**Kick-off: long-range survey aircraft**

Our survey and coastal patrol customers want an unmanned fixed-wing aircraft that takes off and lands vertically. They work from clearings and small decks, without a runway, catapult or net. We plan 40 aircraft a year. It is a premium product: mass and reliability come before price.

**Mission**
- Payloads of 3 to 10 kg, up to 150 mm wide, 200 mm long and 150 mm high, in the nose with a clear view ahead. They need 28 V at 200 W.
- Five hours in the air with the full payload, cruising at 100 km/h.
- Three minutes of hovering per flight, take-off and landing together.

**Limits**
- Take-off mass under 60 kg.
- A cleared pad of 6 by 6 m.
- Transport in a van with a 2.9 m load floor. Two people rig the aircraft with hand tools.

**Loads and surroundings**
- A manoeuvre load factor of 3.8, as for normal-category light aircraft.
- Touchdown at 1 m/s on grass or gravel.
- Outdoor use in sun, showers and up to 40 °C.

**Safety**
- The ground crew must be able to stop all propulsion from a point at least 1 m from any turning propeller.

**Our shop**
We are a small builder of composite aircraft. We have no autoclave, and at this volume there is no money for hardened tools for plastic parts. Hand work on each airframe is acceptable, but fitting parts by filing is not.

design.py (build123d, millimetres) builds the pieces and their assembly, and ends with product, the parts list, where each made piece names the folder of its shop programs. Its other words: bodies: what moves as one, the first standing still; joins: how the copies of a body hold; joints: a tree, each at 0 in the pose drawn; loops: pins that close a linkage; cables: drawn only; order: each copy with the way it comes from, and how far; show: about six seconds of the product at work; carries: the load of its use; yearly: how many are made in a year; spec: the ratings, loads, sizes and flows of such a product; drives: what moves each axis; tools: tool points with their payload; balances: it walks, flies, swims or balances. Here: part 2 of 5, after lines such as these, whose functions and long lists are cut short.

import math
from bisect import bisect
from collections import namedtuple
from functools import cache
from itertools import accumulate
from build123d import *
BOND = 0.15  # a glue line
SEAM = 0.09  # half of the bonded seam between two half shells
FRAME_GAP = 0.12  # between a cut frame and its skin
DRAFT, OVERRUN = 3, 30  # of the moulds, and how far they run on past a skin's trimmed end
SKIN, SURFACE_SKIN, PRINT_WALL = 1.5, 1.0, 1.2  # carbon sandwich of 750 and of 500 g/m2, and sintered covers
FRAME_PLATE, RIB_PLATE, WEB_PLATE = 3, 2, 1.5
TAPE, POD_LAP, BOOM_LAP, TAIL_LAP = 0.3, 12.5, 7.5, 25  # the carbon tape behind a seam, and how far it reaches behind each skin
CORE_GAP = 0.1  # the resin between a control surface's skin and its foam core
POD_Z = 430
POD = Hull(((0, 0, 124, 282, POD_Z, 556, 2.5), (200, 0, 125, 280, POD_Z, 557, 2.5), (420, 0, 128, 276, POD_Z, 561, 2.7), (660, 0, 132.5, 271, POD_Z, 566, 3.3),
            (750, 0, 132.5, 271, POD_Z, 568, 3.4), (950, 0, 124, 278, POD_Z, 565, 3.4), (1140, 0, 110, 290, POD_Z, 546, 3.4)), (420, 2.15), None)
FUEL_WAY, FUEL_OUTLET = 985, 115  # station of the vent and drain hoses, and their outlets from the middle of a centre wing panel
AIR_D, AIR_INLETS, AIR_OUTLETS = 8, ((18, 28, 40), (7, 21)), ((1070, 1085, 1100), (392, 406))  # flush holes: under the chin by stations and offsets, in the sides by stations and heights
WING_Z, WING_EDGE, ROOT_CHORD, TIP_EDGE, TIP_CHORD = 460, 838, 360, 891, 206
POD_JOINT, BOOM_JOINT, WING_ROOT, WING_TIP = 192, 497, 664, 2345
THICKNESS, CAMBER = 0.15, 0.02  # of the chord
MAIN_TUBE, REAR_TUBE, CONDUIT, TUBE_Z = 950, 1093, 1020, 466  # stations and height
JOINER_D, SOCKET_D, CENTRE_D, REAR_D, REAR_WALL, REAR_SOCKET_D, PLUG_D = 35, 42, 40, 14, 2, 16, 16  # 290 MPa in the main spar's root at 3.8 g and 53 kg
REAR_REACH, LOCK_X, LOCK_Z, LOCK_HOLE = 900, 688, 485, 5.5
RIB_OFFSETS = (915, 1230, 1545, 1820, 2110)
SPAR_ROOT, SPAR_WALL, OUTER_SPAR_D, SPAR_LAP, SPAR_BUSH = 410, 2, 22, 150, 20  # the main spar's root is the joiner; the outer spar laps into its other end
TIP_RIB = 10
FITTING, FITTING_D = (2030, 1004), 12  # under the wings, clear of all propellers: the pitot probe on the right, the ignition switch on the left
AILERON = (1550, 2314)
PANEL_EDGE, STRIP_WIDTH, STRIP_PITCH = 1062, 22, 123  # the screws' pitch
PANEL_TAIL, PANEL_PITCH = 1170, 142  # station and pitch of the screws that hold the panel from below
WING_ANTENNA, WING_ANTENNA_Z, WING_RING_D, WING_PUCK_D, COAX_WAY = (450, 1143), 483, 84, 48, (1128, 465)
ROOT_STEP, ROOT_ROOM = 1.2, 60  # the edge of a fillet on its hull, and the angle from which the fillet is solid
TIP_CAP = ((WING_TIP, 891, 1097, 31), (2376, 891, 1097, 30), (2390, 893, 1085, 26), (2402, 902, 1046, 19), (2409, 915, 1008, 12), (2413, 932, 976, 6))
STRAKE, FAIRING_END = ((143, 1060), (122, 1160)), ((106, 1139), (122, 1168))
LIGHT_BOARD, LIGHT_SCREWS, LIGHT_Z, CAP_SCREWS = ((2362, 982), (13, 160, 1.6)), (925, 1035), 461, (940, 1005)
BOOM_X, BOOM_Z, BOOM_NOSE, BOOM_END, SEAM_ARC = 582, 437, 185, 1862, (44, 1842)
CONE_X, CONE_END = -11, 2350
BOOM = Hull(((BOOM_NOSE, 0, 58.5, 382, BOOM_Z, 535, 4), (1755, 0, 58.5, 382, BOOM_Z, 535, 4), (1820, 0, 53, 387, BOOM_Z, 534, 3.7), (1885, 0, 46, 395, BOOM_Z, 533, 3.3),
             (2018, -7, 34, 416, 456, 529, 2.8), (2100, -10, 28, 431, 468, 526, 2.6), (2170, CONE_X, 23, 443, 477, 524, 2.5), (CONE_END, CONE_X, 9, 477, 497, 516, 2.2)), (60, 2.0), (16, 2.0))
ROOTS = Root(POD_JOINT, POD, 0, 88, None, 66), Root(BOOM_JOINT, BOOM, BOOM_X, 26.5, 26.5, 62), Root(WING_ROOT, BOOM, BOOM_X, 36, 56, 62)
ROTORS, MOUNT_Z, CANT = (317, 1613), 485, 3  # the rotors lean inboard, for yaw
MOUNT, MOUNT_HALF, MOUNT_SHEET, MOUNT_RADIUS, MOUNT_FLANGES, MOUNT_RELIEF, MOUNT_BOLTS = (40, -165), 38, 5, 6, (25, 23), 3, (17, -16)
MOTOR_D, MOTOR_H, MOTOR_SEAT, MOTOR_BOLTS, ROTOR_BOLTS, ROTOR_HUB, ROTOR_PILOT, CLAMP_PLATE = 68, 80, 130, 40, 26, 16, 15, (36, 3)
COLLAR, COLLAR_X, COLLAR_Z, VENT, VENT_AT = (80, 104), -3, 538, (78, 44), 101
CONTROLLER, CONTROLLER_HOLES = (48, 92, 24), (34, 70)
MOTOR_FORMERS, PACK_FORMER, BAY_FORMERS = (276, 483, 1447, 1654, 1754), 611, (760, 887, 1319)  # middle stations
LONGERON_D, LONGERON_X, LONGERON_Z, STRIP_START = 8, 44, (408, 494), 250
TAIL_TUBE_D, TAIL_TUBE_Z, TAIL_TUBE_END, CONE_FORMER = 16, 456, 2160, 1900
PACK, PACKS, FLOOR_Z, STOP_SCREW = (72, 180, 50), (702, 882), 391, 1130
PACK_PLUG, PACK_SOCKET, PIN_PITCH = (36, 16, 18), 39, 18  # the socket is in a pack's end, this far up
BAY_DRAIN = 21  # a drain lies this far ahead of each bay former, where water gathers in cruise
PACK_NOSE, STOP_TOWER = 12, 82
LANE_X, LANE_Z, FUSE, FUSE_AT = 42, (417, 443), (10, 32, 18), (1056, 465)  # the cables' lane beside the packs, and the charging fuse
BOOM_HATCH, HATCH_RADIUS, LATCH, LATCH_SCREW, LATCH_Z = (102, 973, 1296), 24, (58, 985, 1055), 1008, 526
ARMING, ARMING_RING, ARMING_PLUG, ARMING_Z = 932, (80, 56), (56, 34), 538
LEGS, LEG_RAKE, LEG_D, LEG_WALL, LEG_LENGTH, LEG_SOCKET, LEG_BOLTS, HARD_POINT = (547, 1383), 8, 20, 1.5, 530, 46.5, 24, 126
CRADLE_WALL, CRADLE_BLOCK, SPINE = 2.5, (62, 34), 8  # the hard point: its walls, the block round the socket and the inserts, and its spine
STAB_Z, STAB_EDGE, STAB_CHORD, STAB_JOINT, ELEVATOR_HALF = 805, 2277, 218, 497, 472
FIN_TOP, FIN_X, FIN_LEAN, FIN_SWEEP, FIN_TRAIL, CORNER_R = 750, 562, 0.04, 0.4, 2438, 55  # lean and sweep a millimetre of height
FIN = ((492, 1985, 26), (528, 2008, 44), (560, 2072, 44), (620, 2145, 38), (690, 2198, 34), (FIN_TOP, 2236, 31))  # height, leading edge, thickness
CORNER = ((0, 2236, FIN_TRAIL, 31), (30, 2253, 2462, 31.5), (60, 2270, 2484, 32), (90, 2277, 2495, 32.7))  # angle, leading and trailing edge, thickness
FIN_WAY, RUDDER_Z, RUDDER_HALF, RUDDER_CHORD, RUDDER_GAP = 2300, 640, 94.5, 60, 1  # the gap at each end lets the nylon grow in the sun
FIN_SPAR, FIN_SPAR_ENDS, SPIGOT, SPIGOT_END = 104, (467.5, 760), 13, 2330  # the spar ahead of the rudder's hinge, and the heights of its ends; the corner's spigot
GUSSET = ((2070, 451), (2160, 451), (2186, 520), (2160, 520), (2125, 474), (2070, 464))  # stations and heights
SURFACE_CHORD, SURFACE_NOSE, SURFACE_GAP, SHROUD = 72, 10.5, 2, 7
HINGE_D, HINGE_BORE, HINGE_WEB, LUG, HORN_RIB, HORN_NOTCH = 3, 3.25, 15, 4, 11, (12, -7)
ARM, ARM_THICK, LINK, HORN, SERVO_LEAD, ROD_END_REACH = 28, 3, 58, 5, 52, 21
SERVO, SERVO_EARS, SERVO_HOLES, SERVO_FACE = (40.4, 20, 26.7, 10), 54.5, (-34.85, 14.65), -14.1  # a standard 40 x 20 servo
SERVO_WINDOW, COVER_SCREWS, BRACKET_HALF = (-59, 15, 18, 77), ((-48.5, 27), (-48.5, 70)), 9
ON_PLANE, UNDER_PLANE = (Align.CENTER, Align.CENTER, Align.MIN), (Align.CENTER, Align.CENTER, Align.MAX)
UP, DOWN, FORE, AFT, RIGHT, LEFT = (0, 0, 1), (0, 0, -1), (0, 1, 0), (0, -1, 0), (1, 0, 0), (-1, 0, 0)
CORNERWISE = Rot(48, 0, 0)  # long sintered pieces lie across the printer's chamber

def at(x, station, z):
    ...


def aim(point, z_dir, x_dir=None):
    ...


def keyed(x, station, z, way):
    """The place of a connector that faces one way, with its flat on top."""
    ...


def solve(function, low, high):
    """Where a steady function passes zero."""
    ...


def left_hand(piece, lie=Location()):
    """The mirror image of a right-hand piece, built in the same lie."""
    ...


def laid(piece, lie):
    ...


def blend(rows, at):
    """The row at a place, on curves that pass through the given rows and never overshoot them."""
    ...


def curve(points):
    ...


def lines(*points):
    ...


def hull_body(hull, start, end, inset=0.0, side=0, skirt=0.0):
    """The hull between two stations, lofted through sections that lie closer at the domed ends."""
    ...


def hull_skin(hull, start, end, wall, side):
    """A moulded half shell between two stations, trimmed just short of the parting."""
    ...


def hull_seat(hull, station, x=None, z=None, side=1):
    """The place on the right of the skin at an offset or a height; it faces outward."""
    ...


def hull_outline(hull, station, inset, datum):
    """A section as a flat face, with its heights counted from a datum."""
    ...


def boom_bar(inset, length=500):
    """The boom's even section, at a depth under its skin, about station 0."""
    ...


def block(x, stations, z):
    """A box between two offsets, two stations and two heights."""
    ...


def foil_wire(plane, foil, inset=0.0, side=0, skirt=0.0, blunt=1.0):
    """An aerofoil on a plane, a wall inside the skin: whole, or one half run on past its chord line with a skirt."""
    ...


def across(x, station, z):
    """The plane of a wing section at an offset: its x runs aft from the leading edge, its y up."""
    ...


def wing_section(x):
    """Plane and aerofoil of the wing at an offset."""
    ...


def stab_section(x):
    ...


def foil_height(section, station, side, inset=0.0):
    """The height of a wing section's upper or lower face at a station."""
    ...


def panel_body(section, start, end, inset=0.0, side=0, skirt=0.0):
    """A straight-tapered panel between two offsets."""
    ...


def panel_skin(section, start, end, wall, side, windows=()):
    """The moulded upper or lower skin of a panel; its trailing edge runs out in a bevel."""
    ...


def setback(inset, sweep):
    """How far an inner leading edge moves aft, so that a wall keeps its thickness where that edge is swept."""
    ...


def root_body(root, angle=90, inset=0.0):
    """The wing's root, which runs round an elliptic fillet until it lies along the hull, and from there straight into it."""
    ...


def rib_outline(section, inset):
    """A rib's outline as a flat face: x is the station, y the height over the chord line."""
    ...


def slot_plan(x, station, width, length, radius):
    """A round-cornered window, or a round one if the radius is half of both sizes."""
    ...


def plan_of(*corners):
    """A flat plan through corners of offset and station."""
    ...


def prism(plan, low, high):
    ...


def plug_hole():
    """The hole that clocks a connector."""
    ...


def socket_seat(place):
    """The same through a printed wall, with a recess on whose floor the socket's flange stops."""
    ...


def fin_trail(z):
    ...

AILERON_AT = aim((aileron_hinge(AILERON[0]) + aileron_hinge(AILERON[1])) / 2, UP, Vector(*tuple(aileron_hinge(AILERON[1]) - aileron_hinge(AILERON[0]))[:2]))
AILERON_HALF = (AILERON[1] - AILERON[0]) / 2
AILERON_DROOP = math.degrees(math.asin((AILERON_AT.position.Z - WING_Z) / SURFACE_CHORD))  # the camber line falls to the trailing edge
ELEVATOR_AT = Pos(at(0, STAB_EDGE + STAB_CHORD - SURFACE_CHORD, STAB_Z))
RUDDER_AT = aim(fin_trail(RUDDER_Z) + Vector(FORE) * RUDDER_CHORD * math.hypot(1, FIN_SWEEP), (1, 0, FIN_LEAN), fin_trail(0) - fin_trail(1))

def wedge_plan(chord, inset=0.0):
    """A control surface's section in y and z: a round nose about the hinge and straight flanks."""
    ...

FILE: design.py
def horn():
    with BuildPart() as lever:
        with BuildSketch(Plane.YZ):
            with Locations((0, -ARM)):
                Circle(4.5)
            Polygon((4.5, -ARM), (5.5, -7), (-6.6, -7), (-4.5, -ARM), align=None)
            with Locations((0, -ARM)):
                Circle(1.55, mode=Mode.SUBTRACT)
        extrude(amount=HORN / 2, both=True)
    return lever.part


def surface_rib(half):
    with BuildPart() as rib:
        extrude(wedge_plan(SURFACE_CHORD, SURFACE_SKIN + BOND), half, both=True)
        with Locations(aim((0, 0, 0), RIGHT)):
            Hole(HINGE_BORE / 2)
    return rib.part


def make_end_rib():
    """Closes a control surface. The middle hinge alone locates the surface, whose ends are free to grow in the sun."""
    return surface_rib(2)


def core_span(half):
    """From the horn rib to an end rib."""
    return HORN_RIB + CORE_GAP, half - SURFACE_GAP - 4 - CORE_GAP


def surface_core(half):
    """Foam, poured round a straw for the hinge rod"""
    start, end = core_span(half)
    with BuildPart() as core:
        extrude(wedge_plan(SURFACE_CHORD, SURFACE_SKIN + CORE_GAP), (end - start) / 2, both=True)
        with Locations(aim((0, 0, 0), RIGHT)):
            Hole(HINGE_D / 2 + 1)
    return core.part


def make_horn_rib():
    with BuildPart() as rib:
        add(surface_rib(HORN_RIB))
        add(horn())
        with BuildSketch(Plane.YZ):  # room for the middle hinge
            Circle(4.6)
            Polygon((0, 4.6), (0, -4.6), (14, -16), (14, 16), align=None)
        extrude(amount=LUG / 2 + 0.25, both=True, mode=Mode.SUBTRACT)
        with Locations(aim((0, -24, 0), RIGHT)):
            Hole(3.5)
    return rib.part


def make_hinge_lug():
    with BuildPart() as lug:
        with BuildSketch(Plane.YZ):
            Circle(4)
            with Locations((HINGE_WEB / 2 - 0.5, 0)):
                Rectangle(HINGE_WEB - 1, 5)
            Circle(HINGE_BORE / 2, mode=Mode.SUBTRACT)
        extrude(amount=LUG / 2, both=True)
        with Locations((0, HINGE_WEB - 1.1, 0)):
            Box(30, 2, 14)
    return lug.part


def make_hinge_rib():
    """Closes the wing at an end of the aileron and holds the hinge rod."""
    with BuildPart() as rib:
        extrude(Rot(AILERON_DROOP, 0, 0) * wedge_plan(SURFACE_CHORD, SKIN + 0.5), LUG / 2, both=True)
        with Locations((0, HINGE_WEB / 2 - 0.05, 0)):
            Box(LUG, HINGE_WEB - 0.1, 15)
        with Locations((0, HINGE_WEB - 1.1, 0)):
            Box(20, 2, 15)
        with Locations(aim((0, 0, 0), RIGHT)):
            Hole(HINGE_D / 2 + 0.05)
    return rib.part


def make_servo_bracket():
    length, _, depth, _ = SERVO
    rear, front = LINK + sum(SERVO_HOLES) / 2 - length / 2 - 0.3, LINK + sum(SERVO_HOLES) / 2 + length / 2 + 0.3
    web, back = HINGE_WEB + WEB_PLATE + 0.1, SERVO_FACE - depth - 0.4
    with BuildPart() as bracket:
        with BuildSketch():
            Polygon((SERVO_FACE, web), (SERVO_FACE, front + 8), (back - 2.5, front + 8), (back - 2.5, web), align=None)
            with Locations(((back - 12 + 6) / 2, web + 1)):
                Rectangle(6 - back + 12, 2)
            with Locations(*COVER_SCREWS):
                Rectangle(10, 8)
                Circle(1.15, mode=Mode.SUBTRACT)
            Polygon((SERVO_FACE + 1, rear), (SERVO_FACE + 1, front), (back, front), (back, rear), align=None, mode=Mode.SUBTRACT)
        extrude(amount=BRACKET_HALF, both=True)
        with Locations(*(aim((SERVO_FACE, LINK + y, z), RIGHT) for y in SERVO_HOLES for z in (5, -5))):
            Hole(1.15, 9)
        with Locations(aim((back, SERVO_LEAD, 0), RIGHT)):
            Hole(3, 4)  # for the servo's lead
    return bracket.part


def window_plan(gap=0.0):
    left, right, rear, front = SERVO_WINDOW
    return slot_plan((left + right) / 2, -(rear + front) / 2, right - left - 2 * gap, front - rear - 2 * gap, 3 - gap)


def surface_plan(half, radius=2.5):
    """What a skin gives up to its control surface."""
    return slot_plan(0, 50 - SHROUD, 2 * half, 100, radius)


def horn_way_plan(half, radius=2.5):
    """The same in a lower skin, with a notch for the horn."""
    with BuildSketch() as plan:
        add(surface_plan(half, radius))
        add(slot_plan(0, -SHROUD, 9, 2 * (HINGE_WEB - SHROUD), 2.5))
    return plan.sketch


COVER_SEAT = -BRACKET_HALF - 2.5  # where the heads of a servo cover's screws bear


def servo_cover(outer, inner):
    """The piece of skin under a servo, with a rib, a slot for the arm and two sunk screws; the bodies lie in the hinge's frame."""
    rib = block((-70, 30), (-LINK - 24, -LINK - 12), (-40, -BRACKET_HALF - 0.4))
    with BuildPart() as cover:
        add(outer)
        add(prism(window_plan(0.3), -30, -BRACKET_HALF), mode=Mode.INTERSECT)
        add(inner.cut(rib).cut(*(Solid.make_cylinder(5, 30, Plane((x, y, -BRACKET_HALF - 30))) for x, y in COVER_SCREWS)), mode=Mode.SUBTRACT)
        with Locations(*(aim((x, y, COVER_SEAT), DOWN) for x, y in COVER_SCREWS)):
            Hole(1.6, 4)
            Cylinder(3.4, 20, align=ON_PLANE, mode=Mode.SUBTRACT)
        add(prism(slot_plan((HORN - ARM_THICK) / 2, -LINK, 6, 35, 2), -30, 0), mode=Mode.SUBTRACT)
    return cover.part


@cache
def make_right_aileron_cover():
    return servo_cover(*(AILERON_AT.inverse() * panel_body(wing_section, *AILERON, inset) for inset in (0, PRINT_WALL)))


def make_left_aileron_cover():
    return left_hand(make_right_aileron_cover())


def make_elevator_cover():
    return servo_cover(*(ELEVATOR_AT.inverse() * panel_body(stab_section, -100, 100, inset) for inset in (0, PRINT_WALL)))


def rod(d, length, bore=0, lead=0.0, mouth=0.0):
    """A rod or tube along z, with lead-in chamfers outside and in the bore."""
    with BuildPart() as piece:
        with BuildSketch():
            Circle(d / 2)
            if bore:
                Circle(bore / 2, mode=Mode.SUBTRACT)
        extrude(amount=length / 2, both=True)
        for size, across in ((lead, d), (mouth, bore)):
            if size:
                chamfer([edge for edge in piece.edges().filter_by(GeomType.CIRCLE) if abs(2 * edge.radius - across) < 0.01], size)
    return piece.part


ROD_GRIP = WING_TIP + 6 - AILERON[1] - LUG  # the aileron's rod runs on through the tip rib, where pliers reach it under the cap
AILERON_ROD, ELEVATOR_ROD, RUDDER_ROD = 2 * (AILERON_HALF + LUG) + ROD_GRIP, 2 * (ELEVATOR_HALF + RIB_PLATE), 2 * (RUDDER_HALF + 5)


# ---------------------------------------------------------------- centre wing

CENTRE = (POD_JOINT + BOND, BOOM_JOINT - BOND)
TUBE_Y = TUBE_Z - WING_Z
STRIP_STATION = PANEL_EDGE + STRIP_WIDTH / 2
STRIP_AT = aim(at(sum(CENTRE) / 2, STRIP_STATION, foil_height(wing_section(0), STRIP_STATION, 1) + 0.3),
               (0, foil_height(wing_section(0), STRIP_STATION + 1, 1) - foil_height(wing_section(0), STRIP_STATION, 1), 1), RIGHT)  # on the panel's land
STRIP_SEATS = [STRIP_AT * Pos(k * STRIP_PITCH, 0, 0) for k in (-1, 0, 1)]
STRIP_THICK = 1.5
PANEL_FOOT = [foil_height(wing_section(0), PANEL_TAIL + aft, -1) for aft in (0, 1)]
PANEL_FEET = [aim(at(sum(CENTRE) / 2 + k * PANEL_PITCH, PANEL_TAIL, PANEL_FOOT[0]), (0, PANEL_FOOT[0] - PANEL_FOOT[1], -1)) for k in (-1, 0, 1)]


def under_wing(x, station):
    """A place on the wing's lower skin; it faces outward, with its x forward."""
    point, ahead, outboard = (at(x + dx, station - dy, foil_height(wing_section(x + dx), station - dy, -1)) for dx, dy in ((0, 0), (0, 1), (1, 0)))
    return aim(point, (ahead - point).cross(outboard - point), ahead - point)


FUEL_OUTLETS = [under_wing(sum(CENTRE) / 2 + side * FUEL_OUTLET, FUEL_WAY) for side in (1, -1)]  # the inboard hole stays open as a water drain


def make_centre_top():
    with BuildPart() as skin:
        add(panel_skin(wing_section, *CENTRE, SKIN, 1))
        add(block((0, BOOM_X), (0, PANEL_EDGE - 0.3), (0, 600)), mode=Mode.INTERSECT)
    return skin.part


def make_centre_bottom():
    with BuildPart() as skin:
        add(panel_skin(wing_section, *CENTRE, SKIN, -1))
        with Locations(*PANEL_FEET):
            Hole(1.3, 3)
        with Locations(*FUEL_OUTLETS):
            Hole(3.05, 3)
    return skin.part


def make_centre_rib():
    with BuildPart() as rib:
        with BuildSketch():
            add(rib_outline(wing_section(0), SKIN + FRAME_GAP))
            for station, d in ((MAIN_TUBE, CENTRE_D + 0.2), (REAR_TUBE, REAR_D + 0.2), (FUEL_WAY, 8), (893, 30), (1057, 22), (COAX_WAY[0], 8)):
                with Locations((station, TUBE_Y - (station > REAR_TUBE))):
                    Circle(d / 2, mode=Mode.SUBTRACT)
            with Locations((CONDUIT, TUBE_Y)):
                add(plug_hole(), mode=Mode.SUBTRACT)
        extrude(amount=RIB_PLATE / 2, both=True)
    return rib.part


def make_panel_rail():
    """Closes the centre wing's box: a channel with bosses for the screws of the antenna panel"""
    ends, stations = (CENTRE[0] + RIB_PLATE + 0.1, CENTRE[1] - RIB_PLATE - 0.1), (PANEL_EDGE - 10, PANEL_EDGE + STRIP_WIDTH - 2)
    with BuildPart() as rail:
        add(panel_body(wing_section, *ends, SKIN + BOND))
        add(block((0, BOOM_X), stations, (0, 600)), mode=Mode.INTERSECT)
        with BuildPart(mode=Mode.SUBTRACT):
            add(panel_body(wing_section, *CENTRE, SKIN + BOND + 1.5) & block((0, BOOM_X), (stations[0] + 1.5, 1200), (0, 600)))
            with Locations(STRIP_AT):
                with GridLocations(STRIP_PITCH / 3, 0, 7, 1):
                    Box(1.5, 80, 120, mode=Mode.SUBTRACT)  # ribs across the channel
        with Locations(*STRIP_SEATS):
            with Locations((0, 0, -2.2)):
                Cylinder(4, 10, align=UNDER_PLANE)
            Hole(1.15, 13)
    return rail.part


@cache
def make_right_antenna_panel():
    with BuildPart() as panel:
        add(panel_skin(wing_section, *CENTRE, SKIN, 1))
        add(block((CENTRE[0] + 0.3, CENTRE[1] - 0.3), (PANEL_EDGE + 0.3, WING_EDGE + ROOT_CHORD - 2), (0, 600)), mode=Mode.INTERSECT)
        with Locations(STRIP_AT):
            Box(CENTRE[1] - CENTRE[0] - 2, STRIP_WIDTH - 2, 0.8, align=UNDER_PLANE)
        with Locations(*STRIP_SEATS):
            Hole(1.7, 4)
        with BuildPart():  # a rib and three posts near the trailing edge
            add(block((PANEL_FEET[0].position.X, PANEL_FEET[2].position.X), (PANEL_TAIL - 1, PANEL_TAIL + 1), (WING_Z + 1, 600)))
            with Locations(*(foot * Pos(0, 0, -SKIN - BOND) for foot in PANEL_FEET)):
                Cylinder(3.5, 20, align=UNDER_PLANE)
                Hole(0.85, 6)
            add(panel_body(wing_section, *CENTRE, SKIN / 2), mode=Mode.INTERSECT)
        with BuildPart() as boss:
            with Locations(at(*WING_ANTENNA, WING_ANTENNA_Z)):
                Cylinder(WING_RING_D / 2, 22, align=UNDER_PLANE)
            chamfer(boss.faces().sort_by(Axis.Z)[-1].edges(), 1.5)
            add(panel_body(wing_section, POD_JOINT, BOOM_X - 40, SKIN / 2, 1, 20), mode=Mode.SUBTRACT)
        with Locations(at(*WING_ANTENNA, WING_ANTENNA_Z - 3)):
            Cylinder(WING_RING_D / 2 - 4, 22, align=UNDER_PLANE, mode=Mode.SUBTRACT)
            Hole(5, 4)
            with GridLocations(30, 0, 2, 1):
                Hole(1.7, 4)
    return panel.part


def make_left_antenna_panel():
    return left_hand(make_right_antenna_panel())


def make_panel_strip():
    with BuildPart() as strip:
        with BuildSketch():
            RectangleRounded(CENTRE[1] - CENTRE[0] - 1, STRIP_WIDTH, 1.5)
            with GridLocations(STRIP_PITCH, 0, 3, 1):
                Circle(1.7, mode=Mode.SUBTRACT)
        extrude(amount=STRIP_THICK / 2, both=True)
    return strip.part


def make_rear_spar_tube():
    with BuildPart() as tube:
        add(rod(REAR_D, 2 * REAR_REACH, REAR_D - 2 * REAR_WALL))
        with Locations(*(aim((0, 0, side * LOCK_X), FORE) for side in (1, -1))):
            Hole(LOCK_HOLE / 2)
    return tube.part


def fairing(root, hull, holes, strake=None):
    """A hollow root fairing: closed by a wall toward the wing, and cut to the hull that it is bonded to."""
    inside = block((root.middle, root.wall - math.copysign(2, root.wall - root.middle)), (0, 3000), (0, 600))
    with BuildPart() as piece:
        add(root_body(root))
        if strake:
            add(Pos(0, 0, 2.5) * root_body(root) & prism(strake, WING_Z, 600))
        add(root_body(root, ROOT_ROOM, SKIN) & inside, mode=Mode.SUBTRACT)
        add(hull, mode=Mode.SUBTRACT)
        for station, z, d in holes:
            with Locations(aim(at(root.wall, station, z), RIGHT)):
                Hole(d / 2, 3)
    return piece.part


@cache
def make_right_pod_fairing():
    holes = ((MAIN_TUBE, TUBE_Z, CENTRE_D + 0.3), (REAR_TUBE, TUBE_Z, REAR_D + 0.3), (CONDUIT, TUBE_Z, 22), (FUEL_WAY, TUBE_Z, 8), (*COAX_WAY, 8))
    strake = plan_of(*((x - 1, station) for x, station in STRAKE), *((x + 1, station) for x, station in STRAKE[::-1]))
    with BuildPart() as piece:
        add(fairing(ROOTS[0], hull_body(POD, 700, 1180, -BOND, 1, 20), holes, strake))
        add(prism(plan_of((0, FAIRING_END[0][1]), *FAIRING_END, (FAIRING_END[1][0], 1200), (0, 1200)), POD_Z, POD_Z + 60), mode=Mode.SUBTRACT)
    return laid(piece.part, CORNERWISE)


def make_left_pod_fairing():
    return left_hand(make_right_pod_fairing(), CORNERWISE)


def boom_fairing(root):
    holes = ((MAIN_TUBE, TUBE_Z, SOCKET_D + 0.2), (REAR_TUBE, TUBE_Z, REAR_SOCKET_D + 0.2))
    with BuildPart() as piece:
        add(fairing(root, Pos(BOOM_X, -CONDUIT, 0) * boom_bar(-BOND, 600), holes))
        add(socket_seat(keyed(root.wall, CONDUIT, TUBE_Z, RIGHT if root.wall > BOOM_X else LEFT)), mode=Mode.SUBTRACT)
    return laid(piece.part, CORNERWISE)


@cache
def make_right_inner_fairing():
    return boom_fairing(ROOTS[1])


def make_left_inner_fairing():
    return left_hand(make_right_inner_fairing(), CORNERWISE)


@cache
def make_right_outer_fairing():
    return boom_fairing(ROOTS[2])


def make_left_outer_fairing():
    return left_hand(make_right_outer_fairing(), CORNERWISE)


# ---------------------------------------------------------------- outer wings

OUTER = (WING_ROOT + BOND, WING_TIP - BOND)
SPAR_END, OUTER_SPAR_END = RIB_OFFSETS[1] + RIB_PLATE / 2, RIB_OFFSETS[4] + RIB_PLATE / 2
SPAR_LENGTH, OUTER_SPAR_LENGTH = SPAR_END - SPAR_ROOT, OUTER_SPAR_END - SPAR_END + SPAR_LAP
FITTING_AT = under_wing(*FITTING)
WEB_AT = AILERON_AT * Pos(0, HINGE_WEB + WEB_PLATE / 2, 0) * Rot(90, 0, 0)  # the rear spar: x along it, y up


def web_station(x, ahead):
    """The station of a line that far ahead of the aileron's hinge."""
    start, way = (AILERON_AT * Pos(0, ahead, 0)).position, Plane(AILERON_AT).x_dir
    return -(start.Y + way.Y * (x - start.X) / way.X)


def wing_cuts(side):
    """The windows in the right wing's upper or lower skin."""
    hinge = Pos(0, 0, -AILERON_AT.position.Z) * AILERON_AT
    if side > 0:
        return [hinge * surface_plan(AILERON_HALF), slot_plan(LOCK_X, REAR_TUBE, 23, 23, 11.5)]
    return [*(hinge * plan for plan in (horn_way_plan(AILERON_HALF), window_plan())), slot_plan(*FITTING, FITTING_D + 0.5, FITTING_D + 0.5, FITTING_D / 2 + 0.25)]


@cache
def make_right_wing_top():
    return panel_skin(wing_section, *OUTER, SKIN, 1, wing_cuts(1))


def make_left_wing_top():
    return left_hand(make_right_wing_top())


@cache
def make_right_wing_bottom():
    return panel_skin(wing_section, *OUTER, SKIN, -1, wing_cuts(-1))


def make_left_wing_bottom():
    return left_hand(make_right_wing_bottom())


BUSH_D, BUSH_BORE = JOINER_D - 2 * SPAR_WALL - 0.2, OUTER_SPAR_D + 0.2


def make_spar_bush():
    """Two of these centre the outer spar in the main one, and pass its moment on as bearing"""
    return rod(BUSH_D, SPAR_BUSH, BUSH_BORE)


def make_rear_web():
    """The outer wing's rear spar, which carries the aileron and its servo"""
    way, middle = Plane(AILERON_AT).x_dir.X, AILERON_AT.position
    ends = (RIB_OFFSETS[0] + RIB_PLATE / 2 + 0.2, WING_TIP - TIP_RIB - 0.2)
    offsets = [ends[0] + (ends[1] - ends[0]) * k / 8 for k in range(9)]
    top, bottom = ([((x - WEB_AT.position.X) / way, foil_height(wing_section(x), web_station(x, HINGE_WEB), side, SKIN + BOND) - middle.Z) for x in offsets] for side in (1, -1))
    with BuildPart() as web:
        with BuildSketch():
            Polygon(*bottom, *top[::-1], align=None)
        extrude(amount=WEB_PLATE / 2, both=True)
    return web.part


def wing_rib(x, end, spar_d, *holes):
    """A rib from the nose to a station, threaded on the spar, with further holes of (station, diameter)"""
    section = plane, (_, thick, _, _) = wing_section(x + RIB_PLATE / 2)
    with BuildPart() as rib:
        with BuildSketch():
            add(rib_outline(section, SKIN + FRAME_GAP))
            with Locations((end + 200, 0)):
                Rectangle(400, 100, mode=Mode.SUBTRACT)
            for station, d in ((MAIN_TUBE, spar_d + 0.2), ((MAIN_TUBE - plane.origin.Y) / 2, round(0.45 * thick)), *holes):
                with Locations((station, TUBE_Y if station in (MAIN_TUBE, REAR_TUBE) else sum(foil_height(section, station, side) for side in (1, -1)) / 2 - WING_Z)):
                    Circle(d / 2, mode=Mode.SUBTRACT)
        extrude(amount=RIB_PLATE / 2, both=True)
    return rib.part


RIB_WAY, REAR_HOLE = 990, (1030, 20)  # the cable way through the ribs, and station and diameter of a lightening hole


def make_root_rib():
    with BuildPart() as rib:
        add(wing_rib(OUTER[0] + RIB_PLATE / 2, WING_EDGE + ROOT_CHORD, JOINER_D, (REAR_TUBE, REAR_D + 3), (1055, 22)))
        extrude(Pos(CONDUIT, TUBE_Y) * plug_hole(), RIB_PLATE, both=True, mode=Mode.SUBTRACT)
    return rib.part


def make_joiner_rib():
    return wing_rib(RIB_OFFSETS[0], WING_EDGE + ROOT_CHORD, JOINER_D, (REAR_TUBE, REAR_SOCKET_D + 0.2), (RIB_WAY + 4, 24), REAR_HOLE)


def bay_rib(x, spar_d, *holes):
    return wing_rib(x, web_station(x + RIB_PLATE / 2, HINGE_WEB + WEB_PLATE) - 0.05, spar_d, (RIB_WAY, 18), *holes)


def make_rib_a():
    return bay_rib(RIB_OFFSETS[1], JOINER_D, REAR_HOLE)


def make_rib_b():
    return bay_rib(RIB_OFFSETS[2], OUTER_SPAR_D, REAR_HOLE)


def make_rib_c():
    return bay_rib(RIB_OFFSETS[3], OUTER_SPAR_D)


def make_rib_d():
    return bay_rib(RIB_OFFSETS[4], OUTER_SPAR_D)


@cache
def make_right_fitting_pad():
    """Backs the lower skin ahead of the rear spar, at the pitot probe or the ignition switch"""
    ends = (FITTING[0] - 14, FITTING[0] + 14)
    with BuildPart() as pad:
        add(panel_body(wing_section, *ends, SKIN + BOND))
        add(prism(plan_of(*((x, web_station(x, HINGE_WEB + WEB_PLATE + BOND)) for x in ends), *((x, FITTING[1] - 20) for x in ends[::-1])), 400, 500), mode=Mode.INTERSECT)
        with Locations(FITTING_AT * Pos(0, 0, -5)):
            Box(100, 100, 40, align=UNDER_PLANE, mode=Mode.SUBTRACT)
            Hole(FITTING_D / 2 + 0.1, 10)
    return pad.part


def make_left_fitting_pad():
    return left_hand(make_right_fitting_pad())


LOCK_START, LOCK_END = OUTER[0] + RIB_PLATE + 0.1, 716  # the lock block's faces


@cache
def make_right_lock_block():
    with BuildPart() as lock:
        add(panel_body(wing_section, LOCK_START, LOCK_END, SKIN + BOND))
        add(block((0, 1000), (REAR_TUBE - 13, REAR_TUBE + 13), (0, 600)), mode=Mode.INTERSECT)
        with Locations(at(LOCK_X, REAR_TUBE, LOCK_Z)):
            Cylinder(11, 10, align=UNDER_PLANE)
            Hole(3, 8)
            Hole(2.65, 32)
        with Locations(aim(at(LOCK_END, REAR_TUBE, TUBE_Z), RIGHT)):
            Hole(REAR_D / 2 + 0.25, 60)
            Hole(REAR_SOCKET_D / 2 + 0.1, 12)
        with Locations(aim(at(LOCK_START, REAR_TUBE, TUBE_Z), RIGHT)):
            Cone(REAR_D / 2 + 1.5, REAR_D / 2, 3, align=ON_PLANE, mode=Mode.SUBTRACT)  # lead-in
    return lock.part


def make_left_lock_block():
    return left_hand(make_right_lock_block())


CAP_EDGE = 0.6  # where the cap's room ends, toward the trailing edge
CAP_ROOM = ((WING_TIP, 892.6, 1084, 27.8), (2376, 892.8, 1083, 26.6), (2388, 895, 1071, 23), (2399, 903, 1038, 16.5), (2406, 916, 1000, 9.5))
CAP_LIE = Rot(0, 0, 60) * Rot(0, 90, 0)
CAP_SEATS = [aim(at(WING_TIP + 5, station, foil_height(wing_section(WING_TIP), station, -1) - 0.8), DOWN) for station in CAP_SCREWS]


def cap_body(sections, edge, inset=0.0):
    return Solid.make_loft([foil_wire(across(x, front, WING_Z), (rear - front, thick, CAMBER * (rear - front), edge), inset) for x, front, rear, thick in sections])


def cap_sections(rows, start):
    """Sections at even steps round the tip."""
    rows = ((start, *rows[0][1:]), *rows[1:])
    run = [0, *accumulate(math.hypot(b[0] - a[0], (b[1] - a[1] + a[2] - b[2]) / 2) for a, b in zip(rows, rows[1:]))]
    return [blend([(s, *row) for s, row in zip(run, rows)], run[-1] * k / 17)[1:] for k in range(18)]


@cache
def make_right_tip_rib():
    """Closes the wing, centres the cap and carries the light board and the link antenna."""
    with BuildPart() as rib:
        add(panel_body(wing_section, WING_TIP - TIP_RIB, WING_TIP + 0.1, SKIN + BOND))
        add(cap_body([(WING_TIP + x, *CAP_ROOM[0][1:]) for x in (-0.05, 9)], CAP_EDGE, 0.3) & block((0, 3000), (0, CAP_ROOM[0][2] - 3), (0, 600)))
        add(cap_body([(WING_TIP + x, *CAP_ROOM[0][1:]) for x in (2 - TIP_RIB, 12)], CAP_EDGE, 2), mode=Mode.SUBTRACT)
        for station, reach in zip(LIGHT_SCREWS, (22, 31)):
            add(block((WING_TIP - TIP_RIB + 1, WING_TIP + reach), (station - 4, station + 4), (LIGHT_Z - 5, LIGHT_Z)))
            with Locations(at(LIGHT_BOARD[0][0], station, LIGHT_Z)):
                Hole(0.9, 6)
        with Locations(*CAP_SEATS):
            with Locations((0, 0, -3.4)):
                Cylinder(3, 7, align=UNDER_PLANE)
            Hole(0.9, 11)
        with Locations(aim(at(WING_TIP - TIP_RIB, RIB_WAY, TUBE_Z - 1), RIGHT)):
            Hole(6, 4)
        with Locations(AILERON_AT * aim((WING_TIP - TIP_RIB - AILERON_AT.position.X, 0, 0), RIGHT)):
            Hole(HINGE_D / 2 + 0.5, 6)  # for the aileron's rod
    return rib.part


def make_left_tip_rib():
    return left_hand(make_right_tip_rib())


@cache
def make_right_tip_cap():
    with BuildPart() as cap:
        add(cap_body(cap_sections(TIP_CAP, WING_TIP + BOND), 0.8))
        add(cap_body(cap_sections(CAP_ROOM, WING_TIP - 1), CAP_EDGE), mode=Mode.SUBTRACT)
        with Locations(*CAP_SEATS):
            Cylinder(3.2, 1.6, align=UNDER_PLANE)
            Hole(1.25, 4)
    return laid(cap.part, CAP_LIE)


def make_left_tip_cap():
    return left_hand(make_right_tip_cap(), CAP_LIE)


def make_light_board():
    with BuildPart() as board:
        with BuildSketch():
            RectangleRounded(*LIGHT_BOARD[1][:2], 2)
            with Locations(*((0, LIGHT_BOARD[0][1] - station) for station in LIGHT_SCREWS)):
                Circle(1.35, mode=Mode.SUBTRACT)
        extrude(amount=LIGHT_BOARD[1][2])
    return board.part


# ---------------------------------------------------------------- booms; offsets count from the boom's middle

BOOM_AT = Pos(BOOM_X, 0, 0)
TAIL_TUBE_X, TAIL_TUBE = fin_trail(TAIL_TUBE_Z).X, (MOTOR_FORMERS[3] - RIB_PLATE / 2 + 0.1, TAIL_TUBE_END)  # it lies in the fin's plane
MOUNTS = [Pos(at(BOOM_X, station, MOUNT_Z)) * Rot(0, -CANT, 0) * Rot(0, 0, turn) for station, turn in zip(ROTORS, (0, 180))]
VENTS = (ROTORS[0] + VENT_AT, ROTORS[1] - VENT_AT)
BOOM_HOLES = ((MAIN_TUBE, SOCKET_D + 0.6), (REAR_TUBE, REAR_SOCKET_D + 0.6), (CONDUIT, 22))
BELLY_Z, PACK_Z = BOOM.rows[0][3], FLOOR_Z + RIB_PLATE + 0.1
PLUG_Z, PACK_ENDS = PACK_Z + PACK_SOCKET, (PACKS[0] - PACK[1] / 2, PACKS[1] + PACK[1] / 2)

def boom_hatch_plan(gap):
    width, front, rear = BOOM_HATCH
    return slot_plan(0, (front + rear) / 2, width - 2 * gap, rear - front - 2 * gap, HATCH_RADIUS - gap)


@cache
def oval_plan(station, width, length):
    with BuildSketch() as plan:
        with Locations((0, -station)):
            SlotOverall(width, length)
    return plan.sketch


@cache
def seam_plan(gap):
    """What lies aft of the arched seam between boom and tail cone."""
    half, crown = SEAM_ARC
    with BuildSketch() as plan:
        with BuildLine():
            ThreePointArc((half, -BOOM_END - gap), (0, -crown - gap), (-half, -BOOM_END - gap))
            Polyline((-half, -BOOM_END - gap), (-half, -BOOM_END - 40), (half, -BOOM_END - 40), (half, -BOOM_END - gap))
        make_face()
    return plan.sketch


def boom_top_cuts():
    """The windows in the right boom's upper skin."""
    return [*(slot_plan(COLLAR_X, station, MOTOR_D + 6, MOTOR_D + 6, MOTOR_D / 2 + 3) for station in ROTORS),
            *(slot_plan(0, station, VENT[0] - 8, VENT[1] - 8, 5) for station in VENTS),
            oval_plan(ARMING, ARMING_PLUG[0] + 7, ARMING_PLUG[1] + 7), boom_hatch_plan(0)]


def boom_bottom_cuts():
    """Under each motor and controller the holes for their screws, their cooling air and rain; at each leg the hole for tube and screws; under the packs the drains"""
    return [*(slot_plan(0, station, 52, 52, 26) for station in ROTORS), *(slot_plan(0, station, 60, 26, 10) for station in LEGS),
            *(slot_plan(0, station + way * CONTROLLER_HOLES[1] / 2, 54, 16, 7) for station in VENTS for way in (1, -1)),
            *(slot_plan(0, station - BAY_DRAIN, AIR_D, AIR_D, AIR_D / 2) for station in BAY_FORMERS)]


@cache
def make_right_boom_top():
    with BuildPart() as skin:
        add(hull_skin(BOOM, BOOM_NOSE, BOOM_END, SKIN, 1))
        add([prism(plan, BOOM_Z, 600) for plan in (*boom_top_cuts(), seam_plan(0))], mode=Mode.SUBTRACT)
        for station, d in BOOM_HOLES:
            with Locations(aim(at(0, station, TUBE_Z), RIGHT)):
                Hole(d / 2, 70)
    return skin.part


def make_left_boom_top():
    return left_hand(make_right_boom_top())


def make_boom_bottom():
    with BuildPart() as skin:
        add(hull_skin(BOOM, BOOM_NOSE, BOOM_END, SKIN, -1))
        add([prism(plan, 300, BOOM_Z) for plan in (*boom_bottom_cuts(), seam_plan(0))], mode=Mode.SUBTRACT)
    return skin.part


STRIP_X, STRIP_LEAN, STRIP_END = BOOM.rows[0][2] - SKIN - BOND, BOOM_LAP * math.tan(math.radians(DRAFT)), MOTOR_FORMERS[-1] + RIB_PLATE / 2
STRIP_SECTION = [(-STRIP_LEAN, -BOOM_LAP), (0, 0), (-STRIP_LEAN, BOOM_LAP), (-STRIP_LEAN - TAPE, BOOM_LAP), (-TAPE, 0), (-STRIP_LEAN - TAPE, -BOOM_LAP)]


def make_boom_strip():
    """Carbon tape behind the seam along a boom's side; it lies in notches of the formers"""
    with BuildPart() as strip:
        with BuildSketch():
            Polygon(*STRIP_SECTION, align=None)
        extrude(amount=(STRIP_END - STRIP_START) / 2, both=True)
    return strip.part


def make_tail_tape():
    """Carbon tape, laid wet all round behind the arched seam"""
    start, end = ((SEAM_ARC[1] + BOOM_END) / 2 + way * TAIL_LAP for way in (-1, 1))
    with BuildPart() as tape:
        add(hull_body(BOOM, start - 10, end + 10, SKIN + BOND))
        add(hull_body(BOOM, start - 15, end + 15, SKIN + BOND + TAPE), mode=Mode.SUBTRACT)
        add(block((-80, 80), (start, end), (300, 600)), mode=Mode.INTERSECT)
    return tape.part


def former_plan(windows):
    """A boom former with windows of (width, bottom, top, corner radius)"""
    with BuildSketch() as plan:
        add(hull_outline(BOOM, CONDUIT, SKIN + FRAME_GAP, 0))
        with Locations(*((side * LONGERON_X, z) for side in (1, -1) for z in LONGERON_Z)):
            Circle(LONGERON_D / 2 + 0.1, mode=Mode.SUBTRACT)
        with Locations(*((side * (STRIP_X - STRIP_LEAN - TAPE + 4.9), BOOM_Z) for side in (1, -1))):
            Rectangle(10, 2 * BOOM_LAP + 0.3, mode=Mode.SUBTRACT)
        for width, low, high, radius in windows:
            with Locations((0, (low + high) / 2)):
                RectangleRounded(width, high - low, radius, mode=Mode.SUBTRACT)
    return plan.sketch


def make_motor_former():
    with BuildPart() as former:
        extrude(former_plan(((68, 395, 442, 10), (66, 491, 524, 10))), RIB_PLATE / 2, both=True)
        with Locations((TAIL_TUBE_X - BOOM_X, TAIL_TUBE_Z)):
            Hole(TAIL_TUBE_D / 2 + 0.1)
        with Locations(*(Pos(0, MOUNT_Z) * Rot(0, 0, CANT) * Pos(side * MOUNT_BOLTS[0], MOUNT_BOLTS[1]) for side in (1, -1))):
            Hole(2.25)
    return former.part


def make_cone_former():
    """Ties the tail's shells to its tube"""
    with BuildPart() as former:
        with BuildSketch():
            add(hull_outline(BOOM, CONE_FORMER + RIB_PLATE / 2, SKIN + BOND, 0))
            with Locations((0, 424)):
                RectangleRounded(56, 32, 12, mode=Mode.SUBTRACT)
            with Locations((0, 492)):
                RectangleRounded(56, 42, 12, mode=Mode.SUBTRACT)
            with Locations((TAIL_TUBE_X - BOOM_X, TAIL_TUBE_Z)):
                Circle(TAIL_TUBE_D / 2 + 0.1, mode=Mode.SUBTRACT)
        extrude(amount=RIB_PLATE / 2, both=True)
    return former.part


def make_bay_former():
    with BuildPart() as former:
        extrude(former_plan(((PACK[0] + 2, FLOOR_Z, PACK_Z + PACK[2] + 1.2, 0.5), (2 * LANE_X + 10, *LANE_Z, 3), (66, 456, 520, 12))), RIB_PLATE / 2, both=True)
    return former.part


def make_pack_former():
    """Carries the end of the battery floor, and the plug onto which the front pack slides."""
    plug = (PACK_PLUG[0] + 0.2, PLUG_Z - PACK_PLUG[1] / 2 - 0.1, PLUG_Z + PACK_PLUG[1] / 2 + 0.1, 3)
    with BuildPart() as former:
        extrude(former_plan(((PACK[0] - 0.6, FLOOR_Z, PACK_Z + 0.1, 0.1), plug, (62, 456, 522, 10))), RIB_PLATE / 2, both=True)
    return former.part


CHEEK = (BAY_FORMERS[1] + RIB_PLATE / 2 + 0.1, BAY_FORMERS[2] - RIB_PLATE / 2 - 0.1)


def make_boom_cheek():
    """Takes the boom's loads into the wing tubes"""
    with BuildPart() as cheek:
        with BuildSketch():
            with Locations((sum(CHEEK) / 2, sum(LONGERON_Z) / 2)):
                Rectangle(CHEEK[1] - CHEEK[0], LONGERON_Z[1] - LONGERON_Z[0] + 6)
            for station, d in ((MAIN_TUBE, SOCKET_D + 0.2), (REAR_TUBE, REAR_SOCKET_D + 0.2), (CONDUIT, 22)):
                with Locations((station, TUBE_Z)):
                    Circle(d / 2, mode=Mode.SUBTRACT)
            with Locations(*((station, sum(LONGERON_Z) / 2) for station in (1160, 1250))):
                SlotOverall(70, 50, mode=Mode.SUBTRACT)
        extrude(amount=WEB_PLATE / 2, both=True)
    return cheek.part


FLOOR = (PACK_FORMER - RIB_PLATE / 2 + 0.2, BAY_FORMERS[2] + RIB_PLATE / 2)


def make_battery_floor():
    with BuildPart() as floor:
        with BuildSketch():
            with Locations((0, -sum(FLOOR) / 2)):
                Rectangle(PACK[0] - 1, FLOOR[1] - FLOOR[0])
            with Locations(*((0, -station) for station in (680, 820, 950, 1055, 1230))):
                SlotOverall(84, 40, rotation=90, mode=Mode.SUBTRACT)
            with Locations((0, -STOP_SCREW)):
                Circle(3.55, mode=Mode.SUBTRACT)
        extrude(amount=RIB_PLATE / 2, both=True)
    return floor.part


def make_battery_stop():
    """Holds the packs forward on their contacts and covers the rear one's plug. Its screw stands high in the open hatch, in a slot that takes up their length"""
    reach, half, top = STOP_SCREW - PACK_ENDS[1], PACK[0] / 2 + 0.4, PACK[2] + 0.4
    width, height, _ = PACK_PLUG
    with BuildPart() as stop:
        add(block((-13, 13), (-reach, 13), (0, 20)))
        add(block((-11, 11), (2.5 - reach, 14), (2, 21)), mode=Mode.SUBTRACT)
        add(prism(slot_plan(0, 0, 12, 22, 5.5), 0, STOP_TOWER))
        add(prism(slot_plan(0, 0, 5.6, 11.6, 2.7), -1, STOP_TOWER + 1), mode=Mode.SUBTRACT)
        add(block((-half - 2, half + 2), (-reach - 10, 2.5 - reach), (0, top + 2)))
        add(block((-width / 2 - 2.5, width / 2 + 2.5), (-reach, PACK_NOSE + 2.5 - reach), (PACK_SOCKET - height / 2 - 2.5, top)))
        add(block((-half, half), (-reach - 11, -reach), (-1, top)), mode=Mode.SUBTRACT)
        add(block((-width / 2 - 0.7, width / 2 + 0.7), (-reach - 1, PACK_NOSE + 0.7 - reach), (PACK_SOCKET - height / 2 - 0.7, PACK_SOCKET + height / 2 + 0.7)), mode=Mode.SUBTRACT)
    return stop.part


def make_motor_mount():
    """A tray for motor and controller, with side flanges for stiffness, end flanges for the formers and round reliefs between them"""
    bend, half, length, middle = MOUNT_RADIUS + MOUNT_SHEET, MOUNT_HALF, MOUNT[0] - MOUNT[1], sum(MOUNT) / 2
    with BuildPart() as mount:
        for plane, width, span, drop in ((Plane.XZ.offset(-middle), 2 * half, length, MOUNT_FLANGES[0]), (Plane.YZ.shift_origin((0, middle, 0)), length, 2 * half, MOUNT_FLANGES[1])):
            with BuildSketch(plane):
                with Locations((0, -drop)):
                    RectangleRounded(width, 2 * drop, bend)
                    RectangleRounded(width - 2 * MOUNT_SHEET, 2 * (drop - MOUNT_SHEET), MOUNT_RADIUS, mode=Mode.SUBTRACT)
                with Locations((0, -2 * drop)):
                    Rectangle(2 * width, 2 * drop, mode=Mode.SUBTRACT)
            extrude(amount=span / 2 - bend - MOUNT_RELIEF, both=True)
        fillet(mount.edges().filter_by(Axis.Z).filter_by_position(Axis.Z, -MOUNT_SHEET, 0), MOUNT_RELIEF)
        for x, y, d in MOUNT_HOLES:
            with Locations((x, y)):
                Hole(d / 2, MOUNT_SHEET + 0.5)
        with Locations(*(aim((side * MOUNT_BOLTS[0], y, MOUNT_BOLTS[1]), FORE) for side in (1, -1) for y in MOUNT)):
            Hole(2.7, MOUNT_SHEET + 0.5)  # for clinch nuts
    return mount.part


MOTOR_SCREWS = [(MOTOR_BOLTS / 2 * math.cos(a), MOTOR_BOLTS / 2 * math.sin(a)) for a in map(math.radians, (45, 135, 225, 315))]
CONTROLLER_SCREWS = [(way * CONTROLLER_HOLES[0] / 2, -VENT_AT + way * CONTROLLER_HOLES[1] / 2) for way in (1, -1)]
MOUNT_HOLES = [(0, 0, 22), *((x, y, 4.5) for x, y in MOTOR_SCREWS), *((x, y, 3.4) for x, y in CONTROLLER_SCREWS), (0, -VENT_AT + 18, 24), (0, -VENT_AT - 18, 24)]


def make_clamp_plate():
    with BuildPart() as plate:
        Cylinder(CLAMP_PLATE[0] / 2, CLAMP_PLATE[1], align=ON_PLANE)
        chamfer(plate.faces().sort_by(Axis.Z)[-1].edges(), 0.5)
        Hole(ROTOR_PILOT / 2 + 0.1)
        with PolarLocations(ROTOR_BOLTS / 2, 4, 45):
            Hole(2.25)
    return plate.part


def make_motor_collar():
    """The flat round a motor, bonded on the boom."""
    width, length = COLLAR
    with BuildPart() as collar:
        with BuildSketch(Plane.XY.offset(COLLAR_Z)):
            with Locations((COLLAR_X, 0)):
                for side in (1, -1):
                    with Locations((0, side * (110 - length / 2))):
                        Circle(110, mode=Mode.ADD if side > 0 else Mode.INTERSECT)
                Rectangle(width, 2 * length, mode=Mode.INTERSECT)
                Circle(MOTOR_D / 2 + 2.5, mode=Mode.SUBTRACT)
        extrude(amount=-22)
        add(boom_bar(-BOND), mode=Mode.SUBTRACT)
    return collar.part


def make_vent_grille():
    with BuildPart() as grille:
        add(prism(slot_plan(0, 0, *VENT, 4), LONGERON_Z[1], 600))
        add(boom_bar(-BOND), mode=Mode.SUBTRACT)
        add(prism(slot_plan(0, 0, VENT[0] - 8.6, VENT[1] - 8.6, 4.7), LONGERON_Z[1], 600))
        add(boom_bar(5), mode=Mode.SUBTRACT)
        add(boom_bar(-BOND - 2), mode=Mode.INTERSECT)
        with GridLocations(7, (VENT[1] - 10) / 2, 9, 2):
            Box(4, (VENT[1] - 18) / 2, 600, align=ON_PLANE, mode=Mode.SUBTRACT)
    return grille.part


def make_arming_bezel():
    with BuildPart() as bezel:
        add(prism(oval_plan(0, *ARMING_RING), ARMING_Z - 20, ARMING_Z))
        chamfer(bezel.faces().sort_by(Axis.Z)[-1].edges(), 1.2)
        add(boom_bar(-BOND), mode=Mode.SUBTRACT)
        add(prism(oval_plan(0, ARMING_PLUG[0] + 6, ARMING_PLUG[1] + 6), ARMING_Z - 24, ARMING_Z - 1))
        add(prism(oval_plan(0, ARMING_PLUG[0] + 1, ARMING_PLUG[1] + 1), ARMING_Z - 21, 600), mode=Mode.SUBTRACT)
        add(prism(slot_plan(0, 0, 36.2, 16.2, 3), 0, 600), mode=Mode.SUBTRACT)
    return bezel.part


def latch_plan(gap):
    """The D-shaped hollow round the hatch's thumb screw."""
    width, front, rear = LATCH
    with BuildSketch() as plan:
        with Locations((0, -(front + rear) / 2)):
            Rectangle(width - 2 * gap, rear - front - 2 * gap)
        fillet(plan.vertices().group_by(Axis.Y)[0], width / 2 - gap - 1)
        fillet(plan.vertices().group_by(Axis.Y)[-1], 4 - gap)
    return plan.sketch


def hatch_bar(inset):
    return Pos(0, -sum(BOOM_HATCH[1:]) / 2, 0) * boom_bar(inset)


def make_boom_hatch():
    rear, tongue = BOOM_HATCH[2], BOOM.rows[0][5] - SKIN - 2.6
    edge = hull_seat(BOOM, rear, x=BOOM_HATCH[0] / 2 - 0.7).position.Z - 0.3
    with BuildPart() as hatch:
        add(prism(boom_hatch_plan(0.7), edge, 600))
        add(hatch_bar(SKIN), mode=Mode.SUBTRACT)
        add(prism(latch_plan(-1.5), LATCH_Z - 2, 600))
        add(block((-14, 14), (rear - 22, rear - 12), (tongue - 2.5, 600)))
        add(hatch_bar(0), mode=Mode.INTERSECT)
        add(block((-14, 14), (rear - 13, rear - 1), (tongue - 2.5, tongue)))  # tongue under the rear lip
        add(prism(latch_plan(0), LATCH_Z, 600), mode=Mode.SUBTRACT)
        with Locations(at(0, LATCH_SCREW, LATCH_Z)):
            Hole(2.8, 3)
    return hatch.part


def make_boom_hatch_lip():
    """The ledge under a boom hatch, with a bridge for the thumb screw"""
    with BuildPart() as lip:
        add(block((-60, 60), (BOOM_HATCH[1] - 8, BOOM_HATCH[2] + 8), (LONGERON_Z[1] + 7, 600)))
        add(hatch_bar(SKIN + BOND + 2), mode=Mode.SUBTRACT)
        add(prism(slot_plan(0, sum(BOOM_HATCH[1:]) / 2, PACK[0] + 8, BOOM_HATCH[2] - BOOM_HATCH[1] - 14, 12), LONGERON_Z[1], 600), mode=Mode.SUBTRACT)
        add(block((-60, 60), (LATCH_SCREW - 8, LATCH_SCREW + 8), (LATCH_Z - 11, LATCH_Z - 2)))
        add(hatch_bar(SKIN + BOND), mode=Mode.INTERSECT)
        with Locations(at(0, LATCH_SCREW, LATCH_Z - 2)):
            Hole(3, 12)
    return lip.part


# ---------------------------------------------------------------- legs, under the booms

LEG_AXIS = Pos(0, 0, BELLY_Z) * Rot(LEG_RAKE, 0, 0)  # z runs up the leg from the belly
LEG_SEAT, HARD_POINT_FACE = BELLY_Z - 6, BELLY_Z + 0.4
LEG_PLACES = [Pos(at(BOOM_X, station, 0)) * Rot(0, 0, turn) for station, turn in zip(LEGS, (0, 180))]


def make_hard_point():
    """A cradle that is bonded round the boom's belly, from former to former. Its spine and cross walls take the leg's moment out of the socket."""
    half, rim, (width, length) = HARD_POINT / 2 - 0.1, LONGERON_Z[0] - LONGERON_D / 2 - 0.5, CRADLE_BLOCK
    crown = (LEG_AXIS * Pos(0, 0, LEG_SOCKET)).position
    with BuildPart() as piece:
        add(block((-60, 60), (-half, half), (BELLY_Z, rim)))
        add(boom_bar(SKIN + BOND), mode=Mode.INTERSECT)
        with BuildPart(mode=Mode.SUBTRACT):  # pockets
            add(boom_bar(SKIN + BOND + CRADLE_WALL, 2 * (half - CRADLE_WALL)))
            with Locations((0, 0, BELLY_Z)):
                Box(width, length, 200, align=ON_PLANE, mode=Mode.SUBTRACT)
                with GridLocations(0, length - CRADLE_WALL, 1, 2):
                    Box(120, CRADLE_WALL, 200, align=ON_PLANE, mode=Mode.SUBTRACT)
        with BuildSketch(Plane.YZ):
            Polygon((-half, BELLY_Z + 3), (half, BELLY_Z + 3), (half, rim), (crown.Y + LEG_D / 2, crown.Z + 2), (crown.Y - LEG_D / 2, crown.Z + 2), (-half, rim), align=None)
        extrude(amount=SPINE / 2, both=True)
        add(prism(slot_plan(0, 0, 59, 25, 9.5), HARD_POINT_FACE, BELLY_Z + 4))  # pad through the skin
        with Locations(LEG_AXIS * Pos(0, 0, LEG_SOCKET + 4)):
            Cone(21, 16, LEG_SOCKET - 4, align=UNDER_PLANE)
        with Locations(LEG_AXIS * Pos(0, 0, LEG_SOCKET)):
            Cylinder(LEG_D / 2 + 0.15, LEG_SOCKET + 20, align=UNDER_PLANE, mode=Mode.SUBTRACT)
        with Locations((0, 0, HARD_POINT_FACE)):
            with GridLocations(2 * LEG_BOLTS, 0, 2, 1):
                Hole(3, 14)
    return piece.part


def make_leg_fairing():
    drop = 300
    section = lambda depth, chord, thick: (Plane((LEG_AXIS * Pos(0, 0, -depth)).position + Vector(0, 0.3 * chord, 0), x_dir=AFT, z_dir=UP), (chord, thick, 0, 1))
    rows = ((4, 104, 30), (40, 84, 27), (140, 68, 26), (drop, 52, 25))
    outer, inner = (Solid.make_loft([foil_wire(*section(*blend(rows, 4 + (drop - 4) * k / 14)), inset) for k in range(15)]) for inset in (0, PRINT_WALL))
    with BuildPart() as leg:
        add(outer)
        add(inner & block((-50, 50), (-100, 100), (BELLY_Z - drop + 16, BELLY_Z - 10)), mode=Mode.SUBTRACT)
        with BuildPart():  # the flange under the boom
            add(prism(slot_plan(0, 18, 64, 116, 28), LEG_SEAT, BELLY_Z + 6))
            add(boom_bar(-BOND), mode=Mode.SUBTRACT)
            add(prism(slot_plan(0, 0, 60, 26, 10), HARD_POINT_FACE, BELLY_Z + 8), mode=Mode.SUBTRACT)
            add(prism(slot_plan(0, 0, 59, 25, 9.5), LEG_SEAT, HARD_POINT_FACE))
        with Locations(LEG_AXIS):
            Hole(LEG_D / 2 + 0.1, drop + 10)
        with Locations((0, 0, LEG_SEAT)):
            with GridLocations(2 * LEG_BOLTS, 0, 2, 1):
                Hole(2.75, 10)
    return leg.part


# ---------------------------------------------------------------- tail

FIN_AT = aim(at(FIN_X, 0, FIN_TOP), (-1, 0, -FIN_LEAN), AFT)  # the fin's plane: x is the station, y runs up from the fin's top, z inboard
SPAR_AT = RUDDER_AT * Pos(0, FIN_SPAR, 0) * aim((0, 0, 0), LEFT, FORE)  # z runs up the fin's spar
SPAR_FOOT, SPAR_HEAD = (solve(lambda s: (SPAR_AT * Pos(0, 0, s)).position.Z - z, -400, 400) for z in FIN_SPAR_ENDS)
FIN_RIB = RUDDER_HALF + RUDDER_GAP + RIB_PLATE / 2  # from the rudder's middle


def fin_section(z, inset=0.0):
    (_, front, thick), trail = blend(FIN, z), fin_trail(z)
    front += setback(inset, (blend(FIN, z + 2)[1] - blend(FIN, z - 2)[1]) / 4)
    return Plane(at(trail.X, front, z), x_dir=AFT, z_dir=Plane(FIN_AT).y_dir), (-trail.Y - front, thick, 0, 0.8)


@cache
def fin_body(inset=0.0):
    """From inside the tail cone, and run on past the top."""
    low, top = FIN[0][0] - inset, FIN_TOP + OVERRUN / 2 + inset
    return Solid.make_loft([foil_wire(*fin_section(low + (top - low) * (k / 15) ** 1.3, inset), inset, blunt=0.4) for k in range(16)])


def fin_room(x, y):
    """Half of the room between the fin's skins, at a place in the rudder's frame."""
    point = (RUDDER_AT * Pos(x, y, 0)).position
    return foil_height(fin_section(point.Z), -point.Y, 1, SKIN + BOND) - point.Z


def corner_body(inset=0.0):
    """The bend from the top of the fin over to the stabilizer; the room inside stops 2 short of each end."""
    wires, trim = [], bool(inset) * 2
    for k in range(7):
        angle = trim + (90 - trim) * k / 6
        _, front, rear, thick = blend(CORNER, angle)
        c, s = math.cos(math.radians(angle)), math.sin(math.radians(angle))
        plane = Plane(at(FIN_X - CORNER_R * (1 - c), front, FIN_TOP + CORNER_R * s), x_dir=AFT, z_dir=(-s, 0, c)) if angle else fin_section(FIN_TOP)[0]
        wires.append(foil_wire(plane, (rear - front, thick, 0, 0.8), inset))
    wires.append(foil_wire(across(STAB_JOINT + trim, STAB_EDGE, STAB_Z), (STAB_CHORD, CORNER[-1][3], 0, 0.8), inset))
    return Solid.make_loft(wires)


@cache
def tail_body(inset=0.0):
    """Tail cone and fin as one shape, in the fin's frame."""
    with BuildPart() as tail:
        add(BOOM_AT * hull_body(BOOM, SEAM_ARC[1] - OVERRUN - 4 * inset, CONE_END, inset))
        add(fin_body(inset))
    return FIN_AT.inverse() * tail.part


def boom_end_plan():
    """What a tail's shells give up to the boom's arched end."""
    with BuildSketch() as plan:
        add(slot_plan(0, BOOM_END + 0.4 - 100, 140, 200, 5))
        add(seam_plan(0.4), mode=Mode.SUBTRACT)
    return plan.sketch


def fin_cuts(side):
    """The windows in a tail's inner (1) or outer shell, in the fin's frame."""
    half = RUDDER_HALF + RUDDER_GAP
    return [FIN_AT.inverse() * RUDDER_AT * plan for plan in ((horn_way_plan(half, 1), window_plan()) if side > 0 else (surface_plan(half, 1),))]


@cache
def tail_shell(side):
    """The inner (1) or outer half of the right tail cone with its fin, parted on the fin's plane."""
    with BuildPart() as shell:
        add(tail_body())
        add(tail_body(SKIN), mode=Mode.SUBTRACT)
        add(block((SEAM_ARC[1] - 5, 3000), (BOND, 500), (side * SEAM, side * 100)), mode=Mode.INTERSECT)
        add(FIN_AT.inverse() * BOOM_AT * prism(boom_end_plan(), 300, 600), mode=Mode.SUBTRACT)
        add([prism(plan, -50, 50) for plan in fin_cuts(side)], mode=Mode.SUBTRACT)
    return shell.part


def make_right_inner_tail_shell():
    return tail_shell(1)


def make_right_outer_tail_shell():
    return tail_shell(-1)


def make_left_inner_tail_shell():
    return tail_shell(1).mirror(Plane.XY)


def make_left_outer_tail_shell():
    return tail_shell(-1).mirror(Plane.XY)


def make_tail_gusset():
    """One on each side joins the fin's spar to the tail tube"""
    with BuildPart() as gusset:
        with BuildSketch() as plan:
            Polygon(*((station, z - FIN_TOP) for station, z in GUSSET), align=None)
            fillet(plan.vertices(), 4)
        extrude(amount=RIB_PLATE / 2, both=True)
    return gusset.part


def fin_rib(x, front):
    """Closes the fin at an end of the rudder and holds the hinge rod; its own x runs forward from the hinge"""
    tail = 16 - RUDDER_CHORD
    edge = [Vector(y, min(fin_room(x + way * RIB_PLATE / 2, y) for way in (1, -1))) for y in (tail + (front - tail) * k / 10 for k in range(11))]
    other = [Vector(p.X, -p.Y) for p in edge[::-1]]
    with BuildPart() as rib:
        with BuildSketch():
            add(Face(Wire([curve(other[::-1]), *lines(other[0], edge[-1]), curve(edge[::-1]), *lines(edge[0], other[-1])])))
            for y, d in ((0, HINGE_D + 0.1), (FIN_SPAR, TAIL_TUBE_D + 0.2), (FIN_SPAR / 2, 18)):
                with Locations((y, 0)):
                    Circle(d / 2, mode=Mode.SUBTRACT)
        extrude(amount=RIB_PLATE / 2, both=True)
    return rib.part


def make_lower_fin_rib():
    return fin_rib(FIN_RIB, FIN_SPAR + 12)


def make_upper_fin_rib():
    return fin_rib(-FIN_RIB, HINGE_WEB + 9)


def make_rudder_post():
    """The fin's rear spar, which carries the rudder's servo"""
    half = RUDDER_HALF + RUDDER_GAP - 0.1
    edge = [(x, fin_room(x, HINGE_WEB)) for x in (half * k / 3 for k in range(-3, 4))]
    with BuildPart() as post:
        with BuildSketch():
            Polygon(*((x, -y) for x, y in edge), *edge[::-1], align=None)
        extrude(amount=WEB_PLATE / 2, both=True)
    return post.part
